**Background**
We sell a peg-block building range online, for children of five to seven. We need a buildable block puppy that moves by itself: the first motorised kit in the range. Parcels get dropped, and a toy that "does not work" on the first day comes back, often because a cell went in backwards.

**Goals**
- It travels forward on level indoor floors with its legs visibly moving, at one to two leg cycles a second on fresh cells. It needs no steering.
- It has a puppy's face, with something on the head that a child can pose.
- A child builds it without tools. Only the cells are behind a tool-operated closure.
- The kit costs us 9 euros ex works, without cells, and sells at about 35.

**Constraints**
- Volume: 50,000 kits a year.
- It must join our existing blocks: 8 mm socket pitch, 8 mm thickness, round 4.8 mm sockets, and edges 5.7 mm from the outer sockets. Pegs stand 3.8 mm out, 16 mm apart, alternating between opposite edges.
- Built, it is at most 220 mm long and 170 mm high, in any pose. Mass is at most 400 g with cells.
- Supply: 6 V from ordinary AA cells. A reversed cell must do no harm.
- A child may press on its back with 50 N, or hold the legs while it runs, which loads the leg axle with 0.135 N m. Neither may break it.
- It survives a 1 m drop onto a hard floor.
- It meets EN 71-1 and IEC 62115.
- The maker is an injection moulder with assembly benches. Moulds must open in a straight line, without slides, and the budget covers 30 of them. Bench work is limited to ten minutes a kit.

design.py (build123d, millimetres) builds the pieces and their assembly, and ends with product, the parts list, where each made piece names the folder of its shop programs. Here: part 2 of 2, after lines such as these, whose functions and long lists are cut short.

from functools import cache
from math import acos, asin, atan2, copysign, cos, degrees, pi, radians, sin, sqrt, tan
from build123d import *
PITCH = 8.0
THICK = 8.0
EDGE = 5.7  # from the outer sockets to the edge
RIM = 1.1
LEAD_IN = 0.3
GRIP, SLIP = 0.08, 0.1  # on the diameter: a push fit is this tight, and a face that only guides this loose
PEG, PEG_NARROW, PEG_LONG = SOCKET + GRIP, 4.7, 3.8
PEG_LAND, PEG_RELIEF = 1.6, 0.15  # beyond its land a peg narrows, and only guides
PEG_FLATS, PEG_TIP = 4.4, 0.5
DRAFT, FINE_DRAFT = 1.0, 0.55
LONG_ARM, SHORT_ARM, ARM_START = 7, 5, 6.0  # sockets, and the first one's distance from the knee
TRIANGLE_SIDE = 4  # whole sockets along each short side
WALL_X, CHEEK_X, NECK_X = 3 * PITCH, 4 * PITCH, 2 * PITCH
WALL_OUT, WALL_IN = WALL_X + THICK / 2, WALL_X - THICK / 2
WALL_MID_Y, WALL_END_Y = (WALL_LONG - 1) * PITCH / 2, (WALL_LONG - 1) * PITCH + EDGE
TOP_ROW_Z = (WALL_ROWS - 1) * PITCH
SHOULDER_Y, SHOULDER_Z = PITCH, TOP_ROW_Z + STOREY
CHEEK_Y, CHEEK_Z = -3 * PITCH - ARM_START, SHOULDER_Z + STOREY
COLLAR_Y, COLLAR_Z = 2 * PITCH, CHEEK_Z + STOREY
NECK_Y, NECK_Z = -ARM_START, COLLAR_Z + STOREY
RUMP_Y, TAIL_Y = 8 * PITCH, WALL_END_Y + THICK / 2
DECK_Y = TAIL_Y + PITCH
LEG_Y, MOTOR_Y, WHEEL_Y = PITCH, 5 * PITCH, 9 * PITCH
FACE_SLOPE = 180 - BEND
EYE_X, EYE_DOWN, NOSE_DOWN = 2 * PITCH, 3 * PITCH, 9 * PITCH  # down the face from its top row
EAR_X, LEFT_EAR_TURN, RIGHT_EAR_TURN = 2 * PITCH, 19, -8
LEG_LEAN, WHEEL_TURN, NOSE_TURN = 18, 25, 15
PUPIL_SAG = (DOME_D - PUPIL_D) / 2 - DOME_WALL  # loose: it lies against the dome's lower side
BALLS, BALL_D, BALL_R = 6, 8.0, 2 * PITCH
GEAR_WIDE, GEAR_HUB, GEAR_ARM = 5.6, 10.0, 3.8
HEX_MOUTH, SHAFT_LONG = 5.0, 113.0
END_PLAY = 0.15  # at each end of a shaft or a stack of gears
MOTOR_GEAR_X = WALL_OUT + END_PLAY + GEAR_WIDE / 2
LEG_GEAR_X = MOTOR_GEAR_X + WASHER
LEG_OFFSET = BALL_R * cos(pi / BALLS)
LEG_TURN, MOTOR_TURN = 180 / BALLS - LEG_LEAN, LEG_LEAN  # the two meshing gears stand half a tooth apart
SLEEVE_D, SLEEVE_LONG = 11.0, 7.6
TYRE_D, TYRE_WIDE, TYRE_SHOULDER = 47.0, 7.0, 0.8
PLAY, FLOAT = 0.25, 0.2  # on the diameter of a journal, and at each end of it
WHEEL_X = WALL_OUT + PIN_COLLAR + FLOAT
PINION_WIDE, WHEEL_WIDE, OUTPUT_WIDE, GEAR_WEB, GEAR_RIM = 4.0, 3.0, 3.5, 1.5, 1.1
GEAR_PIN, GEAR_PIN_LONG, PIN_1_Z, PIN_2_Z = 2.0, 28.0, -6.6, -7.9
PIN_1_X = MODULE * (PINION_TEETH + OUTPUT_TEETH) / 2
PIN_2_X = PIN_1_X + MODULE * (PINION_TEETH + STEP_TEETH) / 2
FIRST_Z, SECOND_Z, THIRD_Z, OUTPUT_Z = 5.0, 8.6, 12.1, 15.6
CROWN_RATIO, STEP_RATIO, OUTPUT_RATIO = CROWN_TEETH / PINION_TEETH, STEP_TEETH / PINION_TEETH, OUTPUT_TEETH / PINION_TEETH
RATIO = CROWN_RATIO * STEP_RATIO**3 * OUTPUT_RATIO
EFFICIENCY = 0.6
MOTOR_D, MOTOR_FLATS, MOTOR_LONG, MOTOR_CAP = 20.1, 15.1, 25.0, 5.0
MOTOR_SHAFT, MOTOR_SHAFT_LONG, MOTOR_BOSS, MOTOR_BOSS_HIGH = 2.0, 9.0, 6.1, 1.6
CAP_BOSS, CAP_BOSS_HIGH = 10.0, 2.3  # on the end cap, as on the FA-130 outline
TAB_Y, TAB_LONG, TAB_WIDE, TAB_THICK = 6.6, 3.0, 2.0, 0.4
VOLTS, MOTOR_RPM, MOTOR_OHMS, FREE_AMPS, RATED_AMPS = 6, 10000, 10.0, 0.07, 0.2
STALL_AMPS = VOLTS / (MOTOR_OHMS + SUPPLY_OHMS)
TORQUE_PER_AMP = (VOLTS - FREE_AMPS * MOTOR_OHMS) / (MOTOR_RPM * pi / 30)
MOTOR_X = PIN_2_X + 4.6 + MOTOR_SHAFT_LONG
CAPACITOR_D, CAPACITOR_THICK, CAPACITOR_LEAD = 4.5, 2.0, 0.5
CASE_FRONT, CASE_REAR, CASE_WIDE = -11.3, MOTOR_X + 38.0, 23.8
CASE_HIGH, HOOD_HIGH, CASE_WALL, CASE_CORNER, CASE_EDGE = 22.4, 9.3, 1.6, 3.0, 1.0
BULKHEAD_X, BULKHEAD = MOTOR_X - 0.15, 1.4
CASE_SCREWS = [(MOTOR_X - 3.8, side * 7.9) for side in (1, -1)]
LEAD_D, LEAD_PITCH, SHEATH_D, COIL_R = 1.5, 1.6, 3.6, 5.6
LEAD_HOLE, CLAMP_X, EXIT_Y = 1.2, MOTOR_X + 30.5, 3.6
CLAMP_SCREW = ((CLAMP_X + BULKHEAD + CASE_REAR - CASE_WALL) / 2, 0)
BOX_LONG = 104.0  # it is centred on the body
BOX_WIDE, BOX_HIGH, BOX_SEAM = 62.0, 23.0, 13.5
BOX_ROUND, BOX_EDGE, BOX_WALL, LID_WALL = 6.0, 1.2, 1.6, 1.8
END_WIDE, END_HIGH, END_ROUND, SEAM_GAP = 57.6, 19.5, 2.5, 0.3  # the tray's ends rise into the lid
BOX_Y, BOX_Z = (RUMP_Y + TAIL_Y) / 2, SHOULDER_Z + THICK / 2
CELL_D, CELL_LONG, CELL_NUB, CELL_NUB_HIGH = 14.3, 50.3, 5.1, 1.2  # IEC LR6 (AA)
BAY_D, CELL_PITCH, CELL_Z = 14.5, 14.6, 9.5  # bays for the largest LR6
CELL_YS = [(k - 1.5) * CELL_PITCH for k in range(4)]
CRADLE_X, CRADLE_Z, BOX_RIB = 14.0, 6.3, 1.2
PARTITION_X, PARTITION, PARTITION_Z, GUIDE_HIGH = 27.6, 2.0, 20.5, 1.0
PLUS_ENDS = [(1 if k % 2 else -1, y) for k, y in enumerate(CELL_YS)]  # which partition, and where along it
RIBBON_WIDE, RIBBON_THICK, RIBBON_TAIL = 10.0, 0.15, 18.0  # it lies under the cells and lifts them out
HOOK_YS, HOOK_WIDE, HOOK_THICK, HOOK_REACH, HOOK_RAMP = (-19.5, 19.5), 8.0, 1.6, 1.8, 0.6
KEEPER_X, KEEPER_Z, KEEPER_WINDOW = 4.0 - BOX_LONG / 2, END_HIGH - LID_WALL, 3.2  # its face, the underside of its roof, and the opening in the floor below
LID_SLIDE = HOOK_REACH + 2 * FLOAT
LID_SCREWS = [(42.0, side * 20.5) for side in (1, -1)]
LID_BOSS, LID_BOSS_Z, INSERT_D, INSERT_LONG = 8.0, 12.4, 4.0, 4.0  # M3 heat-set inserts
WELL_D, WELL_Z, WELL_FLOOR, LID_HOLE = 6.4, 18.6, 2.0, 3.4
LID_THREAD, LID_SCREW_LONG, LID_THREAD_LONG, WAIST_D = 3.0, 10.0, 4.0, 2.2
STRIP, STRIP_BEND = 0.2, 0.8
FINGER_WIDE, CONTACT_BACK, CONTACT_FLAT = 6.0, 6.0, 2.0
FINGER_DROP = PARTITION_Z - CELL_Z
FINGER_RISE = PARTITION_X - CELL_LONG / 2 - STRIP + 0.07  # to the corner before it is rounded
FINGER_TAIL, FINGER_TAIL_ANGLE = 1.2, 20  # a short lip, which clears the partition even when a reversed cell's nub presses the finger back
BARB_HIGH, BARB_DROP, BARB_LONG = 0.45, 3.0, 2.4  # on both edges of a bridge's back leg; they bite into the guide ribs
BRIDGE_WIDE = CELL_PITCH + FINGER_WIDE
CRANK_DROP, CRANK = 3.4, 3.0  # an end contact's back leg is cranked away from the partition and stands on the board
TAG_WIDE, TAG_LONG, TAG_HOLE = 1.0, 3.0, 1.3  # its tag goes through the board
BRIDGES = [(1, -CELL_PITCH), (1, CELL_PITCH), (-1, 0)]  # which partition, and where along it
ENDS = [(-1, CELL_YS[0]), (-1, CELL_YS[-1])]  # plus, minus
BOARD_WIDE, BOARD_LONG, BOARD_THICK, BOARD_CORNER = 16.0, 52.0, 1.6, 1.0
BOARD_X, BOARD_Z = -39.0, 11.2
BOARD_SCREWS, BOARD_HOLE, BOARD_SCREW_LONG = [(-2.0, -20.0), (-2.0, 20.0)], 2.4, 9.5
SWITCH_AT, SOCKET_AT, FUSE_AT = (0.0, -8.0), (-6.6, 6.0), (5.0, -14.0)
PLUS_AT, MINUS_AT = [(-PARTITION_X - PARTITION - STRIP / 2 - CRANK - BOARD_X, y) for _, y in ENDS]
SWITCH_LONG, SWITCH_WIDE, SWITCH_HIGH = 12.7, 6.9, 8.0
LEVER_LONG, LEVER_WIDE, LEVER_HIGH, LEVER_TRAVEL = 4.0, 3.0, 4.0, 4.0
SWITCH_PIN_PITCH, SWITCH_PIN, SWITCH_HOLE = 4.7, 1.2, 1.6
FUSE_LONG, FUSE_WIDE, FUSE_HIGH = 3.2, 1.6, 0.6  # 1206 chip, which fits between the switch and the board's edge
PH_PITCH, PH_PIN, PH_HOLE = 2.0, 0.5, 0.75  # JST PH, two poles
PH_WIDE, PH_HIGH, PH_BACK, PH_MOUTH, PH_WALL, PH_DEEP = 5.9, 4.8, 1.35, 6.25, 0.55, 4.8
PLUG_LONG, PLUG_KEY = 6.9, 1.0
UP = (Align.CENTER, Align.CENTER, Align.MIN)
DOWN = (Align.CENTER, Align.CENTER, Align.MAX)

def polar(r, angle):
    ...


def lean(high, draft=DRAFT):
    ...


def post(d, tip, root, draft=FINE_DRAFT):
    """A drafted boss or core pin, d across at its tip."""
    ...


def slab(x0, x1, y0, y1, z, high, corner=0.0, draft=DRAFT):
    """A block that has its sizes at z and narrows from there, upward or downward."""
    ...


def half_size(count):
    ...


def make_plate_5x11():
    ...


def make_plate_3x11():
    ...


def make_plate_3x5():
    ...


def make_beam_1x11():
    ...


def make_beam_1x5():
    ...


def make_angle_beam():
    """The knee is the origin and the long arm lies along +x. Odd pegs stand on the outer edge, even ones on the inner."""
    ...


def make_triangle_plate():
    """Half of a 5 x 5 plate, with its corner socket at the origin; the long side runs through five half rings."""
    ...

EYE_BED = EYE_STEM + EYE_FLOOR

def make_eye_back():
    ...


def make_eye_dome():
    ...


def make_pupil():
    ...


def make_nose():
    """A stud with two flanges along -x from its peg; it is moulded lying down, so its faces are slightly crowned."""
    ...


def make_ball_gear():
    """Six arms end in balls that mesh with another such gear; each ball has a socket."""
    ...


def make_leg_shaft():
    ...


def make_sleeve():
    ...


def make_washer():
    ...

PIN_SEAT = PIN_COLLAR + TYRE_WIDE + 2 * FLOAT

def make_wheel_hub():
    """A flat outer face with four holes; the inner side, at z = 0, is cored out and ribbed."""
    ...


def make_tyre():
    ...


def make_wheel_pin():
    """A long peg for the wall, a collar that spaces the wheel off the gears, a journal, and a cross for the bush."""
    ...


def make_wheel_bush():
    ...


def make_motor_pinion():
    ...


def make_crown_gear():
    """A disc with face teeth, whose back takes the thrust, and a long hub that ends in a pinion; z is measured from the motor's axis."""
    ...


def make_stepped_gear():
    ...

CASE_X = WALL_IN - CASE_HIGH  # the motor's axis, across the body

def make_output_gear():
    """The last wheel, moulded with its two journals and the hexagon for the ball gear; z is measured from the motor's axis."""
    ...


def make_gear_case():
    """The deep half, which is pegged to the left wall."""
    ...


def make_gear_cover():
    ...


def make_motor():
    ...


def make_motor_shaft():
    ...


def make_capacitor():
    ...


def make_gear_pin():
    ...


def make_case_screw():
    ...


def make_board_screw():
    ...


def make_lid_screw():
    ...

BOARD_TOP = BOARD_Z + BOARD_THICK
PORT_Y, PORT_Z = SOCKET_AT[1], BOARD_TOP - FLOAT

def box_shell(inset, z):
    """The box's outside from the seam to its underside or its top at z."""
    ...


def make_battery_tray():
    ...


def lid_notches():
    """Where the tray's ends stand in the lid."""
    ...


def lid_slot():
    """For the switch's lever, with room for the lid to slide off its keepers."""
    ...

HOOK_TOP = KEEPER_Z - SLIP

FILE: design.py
def hook_windows():
    """The rooms above the hooks' noses, which open through the lid's top; each leaves a ramp on its nose."""
    tip, leg, outer, flare = KEEPER_X - HOOK_REACH, KEEPER_X + FLOAT, LID_WALL - BOX_LONG / 2, lean(BOX_HIGH - HOOK_TOP)
    with BuildPart() as windows:
        with BuildSketch(*[Plane.XZ.offset(-y) for y in HOOK_YS]):
            Polygon((outer, HOOK_TOP - HOOK_RAMP - (tip - outer)), (tip + HOOK_RAMP, HOOK_TOP), (leg, HOOK_TOP), (leg + flare, BOX_HIGH), (outer - flare, BOX_HIGH), align=None)
        extrude(amount=HOOK_WIDE / 2 + FLOAT, both=True)
    return windows.part


def make_battery_lid():
    ceiling = BOX_HIGH - LID_WALL / 2
    with BuildPart() as lid:
        add(box_shell(0, BOX_HIGH))
        add(box_shell(LID_WALL, BOX_HIGH), mode=Mode.SUBTRACT)
        add(lid_notches(), mode=Mode.SUBTRACT)
        with BuildSketch(Plane.XY.offset(BOX_SEAM)):  # shadow line along the seam
            Rectangle(2 * BOX_LONG, 2 * BOX_WIDE)
            Rectangle(2 * BOX_LONG, BOX_WIDE - RIM, mode=Mode.SUBTRACT)
        extrude(amount=SEAM_GAP, mode=Mode.SUBTRACT)
        for x in (-CRADLE_X, CRADLE_X):  # ribs keep the cells down
            add(slab(x - BOX_RIB / 2, x + BOX_RIB / 2, CELL_YS[0] - 3, CELL_YS[-1] + 3, ceiling, CELL_Z + BAY_D / 2 + FLOAT - ceiling))
        for y in HOOK_YS:
            add(slab(KEEPER_X - HOOK_REACH - SLIP, KEEPER_X + FLOAT + HOOK_THICK + SLIP, y - HOOK_WIDE / 2, y + HOOK_WIDE / 2, ceiling, HOOK_TOP - HOOK_THICK - ceiling))
        add(hook_windows(), mode=Mode.SUBTRACT)
        with Locations(*LID_SCREWS):
            add(post(WELL_D + 2 * BOX_RIB, WELL_Z - WELL_FLOOR, ceiling, DRAFT))
            add(post(WELL_D, LID_BOSS_Z, WELL_Z - WELL_FLOOR, DRAFT))
            add(post(WELL_D, WELL_Z, BOX_HIGH, DRAFT), mode=Mode.SUBTRACT)
            add(post(LID_HOLE, WELL_Z - WELL_FLOOR, LID_BOSS_Z), mode=Mode.SUBTRACT)
            Cylinder(LID_THREAD / 2, BOX_HIGH, align=UP, mode=Mode.SUBTRACT)  # tapped M3
        add(lid_slot(), mode=Mode.SUBTRACT)
    return lid.part


def contact_line(*back_leg):
    """Corners (y, z) of the middle of the strip: up its back leg, over the partition, and out to the cell."""
    half = STRIP / 2
    tail_y, tail_z = polar(FINGER_TAIL, 180 + FINGER_TAIL_ANGLE)
    apex = (-FINGER_DROP, half + FINGER_RISE)
    return [*back_leg, (half, BACK_Z), (half, half), (-CONTACT_FLAT, half), apex, (apex[0] + tail_y, apex[1] + tail_z)]


BACK_Z, TAG_DROP = -PARTITION - STRIP / 2, PARTITION_Z - BOARD_TOP
BRIDGE_LINE = contact_line((-CONTACT_BACK, BACK_Z))
END_LINE = contact_line((-TAG_DROP - TAG_LONG, BACK_Z - CRANK), (-CRANK_DROP - CRANK, BACK_Z - CRANK), (-CRANK_DROP, BACK_Z))


def contact_strip(line, wide):
    with BuildPart() as strip:
        with BuildSketch(Plane.YZ):
            with BuildLine():
                FilletPolyline(*line, radius=STRIP_BEND + STRIP / 2)
            trace(line_width=STRIP)
        extrude(amount=wide / 2, both=True, dir=(1, 0, 0))
    return strip.part


GAP_TOP, GAP_CORNER = 1 - CONTACT_FLAT, 0.5


def make_bridge_contact():
    """Joins two neighbouring cells by two sprung fingers."""
    a = BRIDGE_WIDE / 2
    with BuildPart() as contact:
        add(contact_strip(BRIDGE_LINE, BRIDGE_WIDE))
        with BuildSketch(Plane.XY.offset(-PARTITION - STRIP)):
            Polygon((a, -BARB_DROP), (a, -BARB_DROP - BARB_LONG), (a + BARB_HIGH, -BARB_DROP - STRIP), (a + BARB_HIGH, -BARB_DROP), align=None)
            mirror(about=Plane.YZ)
        extrude(amount=STRIP, dir=(0, 0, 1))
        with BuildSketch(Plane.XY.offset(-STRIP)):
            with Locations((0, GAP_TOP - FINGER_DROP)):
                RectangleRounded(CELL_PITCH - FINGER_WIDE, 2 * FINGER_DROP, GAP_CORNER)
        extrude(amount=2 * FINGER_RISE, mode=Mode.SUBTRACT)
    return contact.part


def make_end_contact():
    """One sprung finger; its back leg ends in a shoulder and a tag that is soldered into the board."""
    with BuildPart() as contact:
        add(contact_strip(END_LINE, FINGER_WIDE))
        with Locations((0, -TAG_DROP - TAG_LONG, BACK_Z - CRANK)):
            with GridLocations(FINGER_WIDE + TAG_WIDE, 0, 2, 1):
                Box(FINGER_WIDE, 2 * TAG_LONG, 2 * STRIP, mode=Mode.SUBTRACT)
    return contact.part


def make_ribbon():
    """Glued to the floor under the front cell; it runs under all four and is folded over the rear one."""
    r = CELL_D / 2 + RIBBON_THICK * 0.7
    low, y = BOX_WALL + RIBBON_THICK / 2, CELL_YS[-1]
    with BuildPart() as ribbon:
        with BuildSketch(Plane.YZ):
            with BuildLine():
                FilletPolyline((CELL_YS[0] - CELL_D / 5, low), (y + r, low), (y + r, CELL_Z + r), (y - RIBBON_TAIL, CELL_Z + r), radius=r)
            trace(line_width=RIBBON_THICK)
        extrude(amount=RIBBON_WIDE / 2, both=True, dir=(1, 0, 0))
    return ribbon.part


def make_cell():
    with BuildPart() as cell:
        Cylinder(CELL_D / 2, CELL_LONG - CELL_NUB_HIGH, align=UP)
        chamfer(cell.edges().filter_by(GeomType.CIRCLE), 0.4)
        Cylinder(CELL_NUB / 2, CELL_LONG, align=UP)
    return cell.part


def make_insert():
    with BuildPart() as insert:
        Cylinder(INSERT_D / 2, INSERT_LONG, align=DOWN)
        Cylinder(1.5, INSERT_LONG, align=DOWN, mode=Mode.SUBTRACT)
    return insert.part


SWITCH_PINS = [(SWITCH_AT[0], SWITCH_AT[1] + k * SWITCH_PIN_PITCH) for k in (-1, 0, 1)]
SOCKET_PINS = [(SOCKET_AT[0], SOCKET_AT[1] + k * PH_PITCH / 2) for k in (1, -1)]


def make_switch_board():
    with BuildPart() as board:
        with BuildSketch():
            RectangleRounded(BOARD_WIDE, BOARD_LONG, BOARD_CORNER)
            for spots, d in ((BOARD_SCREWS, BOARD_HOLE), (SWITCH_PINS, SWITCH_HOLE), (SOCKET_PINS, PH_HOLE), ((PLUS_AT, MINUS_AT), TAG_HOLE)):
                with Locations(*spots):
                    Circle(d / 2, mode=Mode.SUBTRACT)
        extrude(amount=BOARD_THICK)
    return board.part


def make_switch_body():
    with BuildPart() as body:
        Box(SWITCH_LONG - 0.4, SWITCH_WIDE - 0.4, SWITCH_HIGH, align=UP)
        with Locations((0, 0, SWITCH_HIGH)):
            Box(SWITCH_LONG, SWITCH_WIDE, SWITCH_HIGH - 0.8, align=DOWN)  # steel frame
            Box(LEVER_LONG + LEVER_TRAVEL, LEVER_WIDE + 0.2, 2, mode=Mode.SUBTRACT)
        with GridLocations(SWITCH_PIN_PITCH, 0, 3, 1):
            Box(SWITCH_PIN, 0.4, 2 * BOARD_THICK, align=DOWN)
    return body.part


def make_switch_lever():
    with BuildPart() as lever:
        with Locations((-LEVER_TRAVEL / 2, 0, SWITCH_HIGH - 0.95)):
            Box(LEVER_LONG, LEVER_WIDE, LEVER_HIGH + 0.95, align=UP)
    return lever.part


def make_fuse():
    with BuildPart() as fuse:
        Box(FUSE_WIDE, FUSE_LONG, FUSE_HIGH, align=UP)
    return fuse.part


def make_lead_socket():
    """Side-entry socket with its pins at the origin and its mouth toward -x; a slot in its roof takes the plug's key."""
    with BuildPart() as socket:
        with Locations(((PH_BACK - PH_MOUTH) / 2, 0, 0)):
            Box(PH_BACK + PH_MOUTH, PH_WIDE, PH_HIGH, align=UP)
        with Locations((-PH_MOUTH, 0, PH_HIGH / 2)):
            Box(2 * PH_DEEP, PH_WIDE - 2 * PH_WALL, PH_HIGH - 2 * PH_WALL, mode=Mode.SUBTRACT)
            Box(2 * PH_DEEP, PLUG_KEY + FLOAT, PH_HIGH, align=UP, mode=Mode.SUBTRACT)
        with GridLocations(0, PH_PITCH, 1, 2):
            Box(PH_PIN, PH_PIN, 2 * BOARD_THICK, align=DOWN)
    return socket.part


def make_lead_plug():
    """In the socket's coordinates."""
    nose = PH_DEEP - PH_MOUTH
    with BuildPart() as plug:
        with Locations((nose - PLUG_LONG / 2, 0, PH_HIGH / 2)):
            Box(PLUG_LONG, PH_WIDE - 2 * PH_WALL + 0.02, PH_HIGH - 2 * PH_WALL + 0.02)
            chamfer(plug.edges().group_by(Axis.X)[-1], LEAD_IN)
            Box(PLUG_LONG - 2 * LEAD_IN, PLUG_KEY, PH_HIGH / 2, align=UP)
        with Locations((nose - PLUG_LONG + 0.5, 0, PH_HIGH / 2)):
            Box(1, PH_WIDE, PH_HIGH - 2 * PH_WALL)  # finger flange
    return plug.part


# ---------------------------------------------------------------- frames


def frame(origin, x_dir, z_dir):
    return Plane(origin, x_dir=x_dir, z_dir=z_dir).location


LEG_BEARING = 180 - LEG_LEAN  # from +y toward +z: the middle of the two balls that carry a leg


def nod(turn):
    """How far the body tips forward about the rear axle, with the legs turned on by that angle, until a leg or a ball stands on the floor."""
    toe, heel = half_size(5) + PEG_LONG, half_size(5)
    outline = [(LEG_OFFSET + out * deep, end * long, 0) for out in (1, -1) for end in (1, -1) for deep, long in (((PEG_NARROW - PEG_RELIEF) / 2 - PEG_TIP, toe), (PEG_FLATS / 2, toe - PEG_TIP), (THICK / 2, heel))]
    outline += [(*polar(BALL_R, (k + 0.5) * 360 / BALLS), BALL_D / 2) for k in range(BALLS)]
    spots = [(Vector(a, b).rotate(Axis.Z, LEG_BEARING + turn) + Vector(LEG_Y - WHEEL_Y, 0), r) for a, b, r in outline]
    return min(degrees(asin((TYRE_D / 2 - r) / p.length) - atan2(-p.Y, -p.X)) for p, r in spots)


NOD = nod(0)
BODY = Pos(0, WHEEL_Y, TYRE_D / 2) * Rot(NOD, 0, 0) * Pos(0, -WHEEL_Y, 0)
FACE = BODY * Pos(0, NECK_Y, NECK_Z) * Rot(FACE_SLOPE, 0, 0) * Pos(0, -ARM_START, EDGE + THICK)  # on the face, at its top row
BOX = BODY * Pos(0, BOX_Y, BOX_Z)
BOARD = BOX * Pos(BOARD_X, 0, BOARD_Z)
SWITCH = BOARD * Pos(*SWITCH_AT, BOARD_THICK) * Rot(0, 0, 90)
PORT = BOARD * Pos(*SOCKET_AT, BOARD_THICK)


def across(x, y, turn=0.0, side=1):
    """A frame on an axle, with z across the body."""
    return BODY * frame((x, y, 0), (0, 1, 0), (side, 0, 0)) * Rot(0, 0, side * turn)


DRIVE = across(CASE_X, MOTOR_Y)
MOTOR = DRIVE * frame((MOTOR_X, 0, 0), (0, -1, 0), (-1, 0, 0))


def contact_frame(side, y):
    return BOX * frame((side * PARTITION_X, y, PARTITION_Z), (0, -side, 0), (-side, 0, 0))


def spot(place, x=0.0, y=0.0, z=0.0):
    return [round(v, 4) for v in (place * Pos(x, y, z)).position]


def way(place, x, y, z):
    return [round(v, 6) for v in ((place * Pos(x, y, z)).position - place.position).normalized()]


if __name__ == "__main__":
    grey_plate, turquoise_plate, long_beam, short_beam = make_plate_5x11(), make_plate_3x11(), make_beam_1x11(), make_beam_1x5()
    angle_beam, triangle, ball_gear, sleeve, stepped_gear = make_angle_beam(), make_triangle_plate(), make_ball_gear(), make_sleeve(), make_stepped_gear()
    eye_back, eye_dome, pupil = make_eye_back(), make_eye_dome(), make_pupil()
    hub, tyre, wheel_pin, bush = make_wheel_hub(), make_tyre(), make_wheel_pin(), make_wheel_bush()
    gear_pin, case_screw, board_screw, lid_screw, insert = make_gear_pin(), make_case_screw(), make_board_screw(), make_lid_screw(), make_insert()
    bridge, end_contact, cell, washer = make_bridge_contact(), make_end_contact(), make_cell(), make_washer()

    SIDES = (1, -1)  # left, right
    ear_z, ear_pivot = 2 * EDGE + THICK / 2, Pos(-(TRIANGLE_SIDE - 1) * PITCH, 0, 0)
    third_turn = -MOTOR_TURN * OUTPUT_RATIO
    second_turn = -third_turn * STEP_RATIO
    first_turn = -second_turn * STEP_RATIO
    crown_turn = -first_turn * STEP_RATIO
    rotor = MOTOR * Rot(0, 0, -90 - crown_turn * CROWN_RATIO)

    assembly = Compound(children=[
        *[BODY * frame((s * WALL_X, WALL_MID_Y, TOP_ROW_Z / 2), (0, 1, 0), (1, 0, 0)) * grey_plate for s in SIDES],  # Plate 5x11
        FACE * Pos(0, -WALL_MID_Y, -THICK / 2) * Rot(0, 0, -90) * grey_plate,  # Plate 5x11-3
        BODY * Pos(0, SHOULDER_Y, SHOULDER_Z) * Rot(0, 0, 180) * turquoise_plate,  # Plate 3x11-1
        BODY * Pos(0, COLLAR_Y, COLLAR_Z) * Rot(0, 180, 0) * turquoise_plate,  # Plate 3x11-2
        BODY * Pos(0, RUMP_Y, SHOULDER_Z) * Rot(180, 0, 0) * long_beam,  # Beam 1x11-1
        BODY * Pos(0, TAIL_Y, TOP_ROW_Z) * Rot(-90, 0, 0) * long_beam,  # Beam 1x11-2
        BODY * Pos(0, DECK_Y, SHOULDER_Z) * make_plate_3x5(),  # Plate 3x5-1
        *[BODY * frame((s * CHEEK_X, CHEEK_Y, CHEEK_Z), (0, 1, 0), (-1, 0, 0)) * angle_beam for s in SIDES],  # Angle beam
        *[FACE * frame((s * NECK_X, ARM_START, -EDGE - THICK), (0, -1, 0), (1, 0, 0)) * angle_beam for s in SIDES],  # Angle beam
        *[across(s * LEG_GEAR_X, LEG_Y, LEG_BEARING) * frame((LEG_OFFSET, 0, s * (GEAR_WIDE / 2 + EDGE)), (0, 1, 0), (s, 0, 0)) * short_beam for s in SIDES],  # Beam 1x5
        FACE * Pos(0, 0, EDGE) * Rot(90, 0, 0) * short_beam,  # Beam 1x5-3
        FACE * Pos(EAR_X, 0, ear_z) * Rot(0, 0, 180 + LEFT_EAR_TURN) * ear_pivot * triangle,  # Triangle plate-1
        FACE * Pos(-EAR_X, 0, ear_z) * Rot(0, 0, RIGHT_EAR_TURN) * Rot(180, 0, 0) * ear_pivot * triangle,  # Triangle plate-2
        *[FACE * Pos(s * EYE_X, -EYE_DOWN, 0) * eye_back for s in SIDES],  # Eye back
        *[FACE * Pos(s * EYE_X, -EYE_DOWN, EYE_BED) * eye_dome for s in SIDES],  # Eye dome
        *[FACE * Pos(s * EYE_X, -EYE_DOWN - PUPIL_SAG, EYE_BED) * pupil for s in SIDES],  # Pupil
        FACE * Pos(0, -NOSE_DOWN, 0) * Rot(0, 0, NOSE_TURN) * Rot(0, 90, 0) * make_nose(),  # Nose-1
        across(0, LEG_Y, LEG_TURN) * Rot(-90, 0, 0) * make_leg_shaft(),  # Leg shaft-1
        *[across(s * (WALL_OUT + END_PLAY), LEG_Y, side=s) * washer for s in SIDES],  # Washer
        *[across(s * LEG_GEAR_X, LEG_Y, LEG_TURN) * ball_gear for s in SIDES],  # Ball gear
        across(MOTOR_GEAR_X, MOTOR_Y, MOTOR_TURN) * ball_gear,  # Ball gear-3
        *[across(s * (LEG_GEAR_X + (GEAR_WIDE + SLEEVE_LONG) / 2), LEG_Y, LEG_TURN) * sleeve for s in SIDES],  # Sleeve
        *[across(s * WALL_OUT, WHEEL_Y, WHEEL_TURN, s) * wheel_pin for s in SIDES],  # Wheel pin
        *[across(s * WHEEL_X, WHEEL_Y, WHEEL_TURN - 45, s) * hub for s in SIDES],  # Wheel hub
        *[across(s * WHEEL_X, WHEEL_Y, -NOD, s) * tyre for s in SIDES],  # Tyre
        *[across(s * (WALL_OUT + PIN_SEAT), WHEEL_Y, WHEEL_TURN, s) * bush for s in SIDES],  # Wheel bush
        DRIVE * make_gear_case(),  # Gear case-1
        DRIVE * make_gear_cover(),  # Gear cover-1
        *[DRIVE * Pos(x, y, -HOOD_HIGH) * Rot(180, 0, 0) * case_screw for x, y in (*CASE_SCREWS, CLAMP_SCREW)],  # Case screw
        *[DRIVE * Pos(x, 0, z) * gear_pin for x, z in ((PIN_1_X, PIN_1_Z), (PIN_2_X, PIN_2_Z))],  # Gear pin
        DRIVE * Rot(0, 0, MOTOR_TURN) * make_output_gear(),  # Output gear-1
        DRIVE * Pos(PIN_1_X, 0, FIRST_Z) * Rot(0, 0, first_turn) * stepped_gear,  # Stepped gear-1
        DRIVE * Pos(PIN_2_X, 0, SECOND_Z) * Rot(0, 0, second_turn) * stepped_gear,  # Stepped gear-2
        DRIVE * Pos(PIN_1_X, 0, THIRD_Z) * Rot(0, 0, third_turn) * stepped_gear,  # Stepped gear-3
        DRIVE * Pos(PIN_2_X, 0, 0) * Rot(0, 0, crown_turn) * make_crown_gear(),  # Crown gear-1
        rotor * Pos(0, 0, MOTOR_SHAFT_LONG - PINION_WIDE) * make_motor_pinion(),  # Motor pinion-1
        rotor * make_motor_shaft(),  # Motor shaft-1
        MOTOR * make_motor(),  # Motor-1
        MOTOR * Pos(0, 0, -MOTOR_LONG - CAP_BOSS_HIGH - SLIP - CAPACITOR_LEAD / 2) * make_capacitor(),  # Capacitor-1
        BOX * make_battery_tray(),  # Battery tray-1
        BOX * make_battery_lid(),  # Battery lid-1
        *[BOX * Pos(x, y, LID_BOSS_Z) * insert for x, y in LID_SCREWS],  # Insert
        *[BOX * Pos(x, y, WELL_Z) * lid_screw for x, y in LID_SCREWS],  # Lid screw
        *[contact_frame(*place) * bridge for place in BRIDGES],  # Bridge contact
        *[contact_frame(*place) * end_contact for place in ENDS],  # End contact
        *[BOX * Pos(0, y, CELL_Z) * Rot(0, 90 * side, 0) * Pos(0, 0, -CELL_LONG / 2) * cell for side, y in PLUS_ENDS],  # Cell
        BOX * make_ribbon(),  # Ribbon-1
        BOARD * make_switch_board(),  # Switch board-1
        BOARD * Pos(*FUSE_AT, BOARD_THICK) * make_fuse(),  # Fuse-1
        *[BOARD * Pos(x, y, BOARD_THICK) * board_screw for x, y in BOARD_SCREWS],  # Board screw
        SWITCH * make_switch_body(),  # Switch-1
        SWITCH * make_switch_lever(),  # Switch lever-1
        PORT * make_lead_socket(),  # Lead socket-1
        PORT * make_lead_plug(),  # Lead plug-1
    ])

    def made(name, material, finish, **more):
        return {name: {"folder": name.lower().replace(" ", "_"), "material": material, "finish": finish, **more}}

    def hinge(name, place, x=0.0):
        return {"name": name, "type": "hinge", "on": "frame", "moves": name, "at": spot(place, x), "axis": way(place, 0, 0, 1)}

    def put(copies, place=None, toward=(0, 0, 1), travel=12):
        return {"put": copies.split(", "), **({"from": way(place, *toward), "travel": travel} if place else {})}

    def run(points, first, last):
        """Points of a wire in the body's coordinates, each with the way in which it runs there."""
        ways = [first, *[(Vector(b) - Vector(a)).normalized() + (Vector(c) - Vector(b)).normalized() for a, b, c in zip(points, points[1:], points[2:])], last]
        return [["frame", spot(BODY, *p), way(BODY, *w)] for p, w in zip(points, ways)]

    def motor_lead(pole):
        """From a motor tab through the clamp, forward over the case, one and a half loose turns round the leg shaft, and back to the plug.
        Pole 1 is plus, -1 minus, and 0 the line between the two cores."""
        tab_y, clamp_y, rear = (MOTOR_Y + x for x in (MOTOR_X + MOTOR_LONG + TAB_LONG, CLAMP_X + BULKHEAD / 2, CASE_REAR))
        out = (1 - pole) / 2 * LEAD_PITCH
        turns = [(14.5, 125), (12, 180), (8.5, 230), (3, 280), (-2, 335), (-5, 30), (-8, 90), (-11.5, 150), (-13, 205), (-10.5, 270)]
        coil = [(x + aside, LEG_Y + dy, dz - 0.5) for k, (x, angle) in enumerate(turns) for aside, wider in [polar(out, 17 * k)] for dy, dz in [polar(COIL_R + wider, angle)]]
        plug = (BOARD_X + SOCKET_AT[0] + PH_DEEP - PH_MOUTH - PLUG_LONG, BOX_Y + PORT_Y + pole * PH_PITCH / 2, BOX_Z + BOARD_TOP + PH_HIGH / 2)
        clamped = [["frame", spot(BODY, CASE_X, y, pole * z), way(BODY, 0, 1, 0)] for y, z in ((tab_y, TAB_Y), (clamp_y, TAB_Y), (rear - CASE_WALL / 2, EXIT_Y))]
        points = [(CASE_X, rear + 1, pole * EXIT_Y), (CASE_X, rear + 7 + out, 10.5 - 2 * out), (CASE_X, rear + 1, 17 + out), (5, 70, 16 + out), (14, 32, 15 + out), (16 + out, 16, 10 + out),
                  *coil, (-11, 18, -5.5 - out), (-15.5, 30, -2 - out), (-16, 66, 1 - out), (-16, 92, 1 - out), (-24, 103 + out, 11), (-46, 101 - out, 32),
                  (plug[0] - 8, plug[1] + 4, plug[2] - 12), (plug[0] - 6.5, plug[1], plug[2] - 2.5), plug]
        return clamped + run(points, (0, 1, 0), (1, 0, 0))

    def leg_torque(amps):
        return round((amps - FREE_AMPS) * TORQUE_PER_AMP * RATIO * EFFICIENCY, 3)

    motor = {"bought": f"small brushed DC motor 130, {VOLTS} V, {MOTOR_RPM} rpm, 0.6 A stalled", "material": "steel"}
    switch = {"bought": "slide switch SPDT, 12.7 x 6.9, 4 mm travel, lever 4, 3 A"}

    product = {
        "name": "Fun & Bot peg-block puppy",
        "yearly": 50000,
        "pieces": {
            **made("Plate 5x11", "ABS", "#7f8786 plastic"),
            **made("Plate 3x11", "ABS", "#35bfc9 plastic"),
            **made("Plate 3x5", "ABS", "#35bfc9 plastic"),
            **made("Beam 1x11", "ABS", "#f2a522 plastic"),
            **made("Beam 1x5", "ABS", "#0a6fe0 plastic"),
            **made("Angle beam", "ABS", "#fdb52e plastic"),
            **made("Triangle plate", "ABS", "#b8209a plastic"),
            **made("Eye back", "ABS", "white plastic"),
            **made("Eye dome", "PC", "clear"),
            **made("Pupil", "PP", "black plastic"),
            **made("Nose", "ABS", "#202326 plastic"),
            **made("Leg shaft", "acetal (POM)", "#1c1c1f plastic"),
            **made("Ball gear", "acetal (POM)", "#c85a10 plastic"),
            **made("Sleeve", "HDPE", "#c8202c plastic"),
            **made("Wheel pin", "acetal (POM)", "#b9bcb6 plastic"),
            **made("Wheel hub", "ABS", "#b4b9b9 plastic"),
            **made("Tyre", "TPE", "black rubber"),
            **made("Wheel bush", "HDPE", "#dfe1da plastic"),
            **made("Gear case", "PP", "#17181a plastic"),
            **made("Gear cover", "PP", "#17181a plastic"),
            **made("Output gear", "acetal (POM)", "#b9bcb6 plastic"),
            **made("Stepped gear", "acetal (POM)", "white plastic"),
            **made("Crown gear", "PA6", "white plastic"),
            **made("Motor pinion", "acetal (POM)", "white plastic"),
            **made("Battery tray", "ABS", "#e6e8ea plastic"),
            **made("Battery lid", "ABS", "#e6e8ea plastic"),
            **made("Bridge contact", "spring steel", "nickel", flexible=True),
            **made("End contact", "spring steel", "nickel", flexible=True),
            **made("Switch board", "FR4", "green"),
            "Motor": {**motor, "finish": "zinc steel", "grams": 16.6},
            "Motor shaft": {**motor, "finish": "steel", "grams": 0.27},
            "Capacitor": {"bought": "ceramic disc capacitor 100 nF 50 V", "material": "ceramic", "finish": "#c98a3a paint", "grams": 0.15},
            "Washer": {"bought": "NYLON M5", "finish": "black plastic"},
            "Gear pin": {"bought": "ISO2338 2x28"},
            "Case screw": {"bought": "TAPPING 2.2x16"},
            "Board screw": {"bought": "TAPPING 2.2x9.5"},
            "Lid screw": {"bought": "captive pan head screw M3 x 10, waist 2.2, thread 4 long, cross recess", "material": "steel", "finish": "zinc steel", "grams": 0.75,
                          "threads": [{"male": True, "d": LID_THREAD, "pitch": 0.5, "from": [0, 0, LID_THREAD_LONG - LID_SCREW_LONG], "to": [0, 0, -LID_SCREW_LONG]}]},
            "Insert": {"bought": "INSERT M3x4"},
            "Cell": {"bought": "CELL AA", "grams": 23},
            "Ribbon": {"bought": "polyester ribbon 10 mm wide, heat-cut", "material": "fabric", "finish": "black fabric", "grams": 0.1, "flexible": True},
            "Switch": {**switch, "material": "zinc steel", "finish": "zinc steel", "grams": 1.5},
            "Switch lever": {**switch, "material": "pom", "finish": "black plastic", "grams": 0.1},
            "Fuse": {"bought": "resettable fuse, 1206 chip, holds 0.16 A, trips by 0.37 A", "material": "FR4", "finish": "green", "grams": 0.01},
            "Lead socket": {"bought": "JST PH socket S2B-PH-K, 2 poles, 2 A", "material": "PA6", "finish": "white plastic", "grams": 0.15},
            "Lead plug": {"bought": "JST PH plug PHR-2 with crimp contacts, 2 A", "material": "PA6", "finish": "white plastic", "grams": 0.1},
        },
        "bodies": {
            "frame": ["Plate 5x11-1"],
            "legs": ["Leg shaft-1", "Washer-1", "Washer-2", "Ball gear-1", "Ball gear-2", "Sleeve-1", "Sleeve-2", "Beam 1x5-1", "Beam 1x5-2"],
            "output": ["Output gear-1", "Ball gear-3"],
            "third gear": ["Stepped gear-3"],
            "second gear": ["Stepped gear-2"],
            "first gear": ["Stepped gear-1"],
            "crown gear": ["Crown gear-1"],
            "rotor": ["Motor shaft-1", "Motor pinion-1"],
            "left wheel": ["Wheel hub-1", "Tyre-1"],
            "right wheel": ["Wheel hub-2", "Tyre-2"],
            "switch": ["Switch lever-1"],
        },
        # Pegs and hexagon bores grip by a light elastic push fit, and a wheel bush by the tips of its pin's cross.
        "joins": [
            *[[a, b, "press"] for k in (1, 2) for a, b in [
                *[(f"Plate 5x11-{k}", tie) for tie in ("Plate 3x11-1", "Beam 1x11-1", "Beam 1x11-2")],
                (f"Angle beam-{k}", "Plate 3x11-1"), (f"Angle beam-{k}", "Plate 3x11-2"),
                (f"Angle beam-{k + 2}", "Plate 3x11-2"), (f"Angle beam-{k + 2}", "Plate 5x11-3"),
                ("Beam 1x5-3", f"Triangle plate-{k}"), (f"Eye back-{k}", "Plate 5x11-3"),
                ("Leg shaft-1", f"Ball gear-{k}"), ("Leg shaft-1", f"Sleeve-{k}"), (f"Beam 1x5-{k}", f"Ball gear-{k}"),
                (f"Wheel pin-{k}", f"Plate 5x11-{k}"), (f"Wheel pin-{k}", f"Wheel bush-{k}"), (f"Wheel hub-{k}", f"Tyre-{k}"),
                (f"Gear pin-{k}", "Gear case-1"), (f"Insert-{k}", "Battery tray-1")]],
            *[[a, b, "press"] for a, b in [
                ("Beam 1x5-3", "Plate 5x11-3"), ("Nose-1", "Plate 5x11-3"), ("Beam 1x11-2", "Plate 3x5-1"), ("Battery tray-1", "Plate 3x5-1"), ("Battery tray-1", "Beam 1x11-1"),
                ("Gear case-1", "Plate 5x11-1"), ("Output gear-1", "Ball gear-3"), ("Motor shaft-1", "Motor pinion-1"), ("Lead plug-1", "Lead socket-1")]],
            *[[f"Eye dome-{k}", f"Eye back-{k}", "glue"] for k in (1, 2)],
            *[[f"Pupil-{k}", f"Eye {part}-{k}", "rests"] for k in (1, 2) for part in ("back", "dome")],  # loose under the dome, where it jiggles
            *[[f"Bridge contact-{k}", "Battery tray-1", "clamp"] for k in (1, 2, 3)],  # they pinch the partition, their barbs bite, and the lid traps them
            *[[f"End contact-{k}", other, how] for k in (1, 2) for other, how in (("Battery tray-1", "clamp"), ("Switch board-1", "solder"))],
            ["Ribbon-1", "Battery tray-1", "glue"],
            ["Capacitor-1", "Motor-1", "solder"], ["Fuse-1", "Switch board-1", "solder"], ["Switch-1", "Switch board-1", "solder"], ["Lead socket-1", "Switch board-1", "solder"],
        ],
        "joints": [
            hinge("legs", across(0, LEG_Y)),
            hinge("output", DRIVE * Pos(Z=CASE_HIGH)),
            hinge("third gear", DRIVE * Pos(Z=THIRD_Z + WHEEL_WIDE), PIN_1_X),
            hinge("second gear", DRIVE * Pos(Z=SECOND_Z + WHEEL_WIDE), PIN_2_X),
            hinge("first gear", DRIVE * Pos(Z=FIRST_Z + WHEEL_WIDE), PIN_1_X),
            hinge("crown gear", DRIVE, PIN_2_X),
            hinge("rotor", MOTOR),
            hinge("left wheel", across(WHEEL_X + TYRE_WIDE / 2, WHEEL_Y)),
            hinge("right wheel", across(-WHEEL_X - TYRE_WIDE / 2, WHEEL_Y)),
            {"name": "switch", "type": "slide", "on": "frame", "moves": "switch", "at": spot(SWITCH, z=SWITCH_HIGH), "axis": way(SWITCH, 1, 0, 0), "range": [0, LEVER_TRAVEL]},
        ],

        "couples": [
            {"follows": "output", "drive": "legs", "ratio": -1, "between": ["Ball gear-3", "Ball gear-1"]},  # the mean: ball on ball runs unevenly within each tooth
            {"follows": "third gear", "drive": "output", "ratio": -OUTPUT_RATIO, "between": ["Stepped gear-3", "Output gear-1"]},
            {"follows": "second gear", "drive": "third gear", "ratio": -STEP_RATIO, "between": ["Stepped gear-2", "Stepped gear-3"]},
            {"follows": "first gear", "drive": "second gear", "ratio": -STEP_RATIO, "between": ["Stepped gear-1", "Stepped gear-2"]},
            {"follows": "crown gear", "drive": "first gear", "ratio": -STEP_RATIO, "between": ["Crown gear-1", "Stepped gear-1"]},
            {"follows": "rotor", "drive": "crown gear", "ratio": -CROWN_RATIO, "between": ["Motor pinion-1", "Crown gear-1"]},
        ],
        "drives": [{"joint": "legs", "by": ["Motor-1", "Motor shaft-1"], "rated": leg_torque(RATED_AMPS), "peak": leg_torque(STALL_AMPS), "speed": round(6 * MOTOR_RPM / RATIO)}],
        # The legs pull the puppy along and lift its chest twice a turn, which takes 0.035 N m at most.
        "rolls": {"along": [0, -1, 0], "wheels": [["legs", "Beam 1x5-1", "Beam 1x5-2", "Ball gear-1", "Ball gear-2"], ["left wheel", "Tyre-1"], ["right wheel", "Tyre-2"]],
                  "driven_by": "legs", "wobbles": True},
        # One rail: four AA cells in series give 6 V, 0.15 A at most in a walk's mean, and 0.52 A stalled (0.37 A on NiMH cells with a warm winding).
        # Plus end contact > board > resettable fuse (holds 0.16 A, trips by 0.37 A) > slide switch (3 A, the only stop) > socket pole 1 > red lead (26 AWG) > motor;
        # motor > black lead > socket pole 2 > board > minus end contact. 100 nF lies across the motor. There is no brake, encoder or sensor.
        "cables": [
            {"d": LEAD_D, "finish": "#b0202c plastic", "through": motor_lead(1)},
            {"d": LEAD_D, "finish": "black plastic", "through": motor_lead(-1)},
            {"d": SHEATH_D, "finish": "clear", "through": motor_lead(0)[10:-2]},  # the sheath that keeps the two cores together
        ],
        # All soldering is done on the bench, away from the mouldings: the lead to the motor, and the end contacts into the board, held in a jig.
        # The gears and the crown's thrust face are greased before the cover goes on.
        "order": [
            {"group": "motor", "steps": [put("Motor-1, Motor shaft-1"), put("Motor pinion-1", MOTOR), put("Capacitor-1", MOTOR, (0, 0, -1))]},
            {"group": "gear motor", "steps": [
                put("Gear case-1"),
                *[put(copies, DRIVE, (0, 0, -1), 50) for copies in ("Gear pin-1, Gear pin-2", "Output gear-1", "Stepped gear-3", "Stepped gear-2", "Stepped gear-1", "@motor",
                                                                    "Crown gear-1", "Gear cover-1", "Case screw-1, Case screw-2, Case screw-3")]]},
            {"group": "board", "steps": [put("Switch board-1"), put("Fuse-1", BOARD), put("Switch-1, Switch lever-1", BOARD), put("Lead socket-1", BOARD), put("End contact-1, End contact-2", BOARD)]},
            {"group": "battery box", "steps": [
                put("Battery tray-1"),
                *[put(copies, BOX, travel=30) for copies in ("Insert-1, Insert-2", "Bridge contact-1, Bridge contact-2, Bridge contact-3", "@board", "Board screw-1, Board screw-2",
                                                             "Ribbon-1", "Cell-1, Cell-3", "Cell-2, Cell-4")],
                {"put": ["Battery lid-1"], "path": [[LID_SLIDE, 0, 0], [30 * v for v in way(BOX, 0, 0, 1)]]},
                put("Lid screw-1, Lid screw-2", BOX, travel=30)]},
            *[{"group": f"eye {k}", "steps": [put(f"Eye back-{k}"), put(f"Pupil-{k}", FACE), put(f"Eye dome-{k}", FACE)]} for k in (1, 2)],
            *[{"group": f"wheel {k}", "steps": [put(f"Wheel hub-{k}"), put(f"Tyre-{k}", BODY, (s, 0, 0))]} for k, s in enumerate(SIDES, 1)],
            put("Plate 5x11-1"),
            put("@gear motor", BODY, (-1, 0, 0), 30),
            put("Plate 3x11-1", BODY),
            put("Plate 5x11-2", BODY, (0, 0, -1)),
            put("Beam 1x11-1", BODY),
            put("Beam 1x11-2", BODY, (0, 1, 0)),
            put("Leg shaft-1", BODY, (1, 0, 0), SHAFT_LONG),
            put("Ball gear-3", BODY, (1, 0, 0), 15),
            *[put(copy, BODY, (s, 0, 0), 35) for k, s in enumerate(SIDES, 1)
              for copy in (f"Washer-{k}", f"Ball gear-{k}", f"Sleeve-{k}", f"Beam 1x5-{k}", f"Wheel pin-{k}", f"@wheel {k}", f"Wheel bush-{k}")],
            *[put(copies, BODY) for copies in ("Angle beam-1, Angle beam-2", "Plate 3x11-2", "Angle beam-3, Angle beam-4")],
            *[put(copies, FACE) for copies in ("Plate 5x11-3", "@eye 1", "@eye 2", "Nose-1", "Beam 1x5-3", "Triangle plate-1, Triangle plate-2")],
            put("Plate 3x5-1", BODY),
            put("@battery box", BODY),
            put("Lead plug-1", BODY, (-1, 0, 0)),
        ],
        "show": [
            {"move": {"switch": LEVER_TRAVEL}, "seconds": 0.5},
            {"move": {"legs": 1080}, "seconds": 5, "steady": True},
            {"move": {"switch": 0}, "seconds": 0.5},
        ],
        "spec": {"grams": 320, "volts": VOLTS,
                 "loads": [{"joint": "legs", "newton_metres": leg_torque(STALL_AMPS)},  # a child holds the legs, or leans on the box
                           {"on": "Battery lid-1", "newtons": 50, "way": [0, 0, -1], "at": spot(BOX, 0, 0, BOX_HIGH)}]},
    }
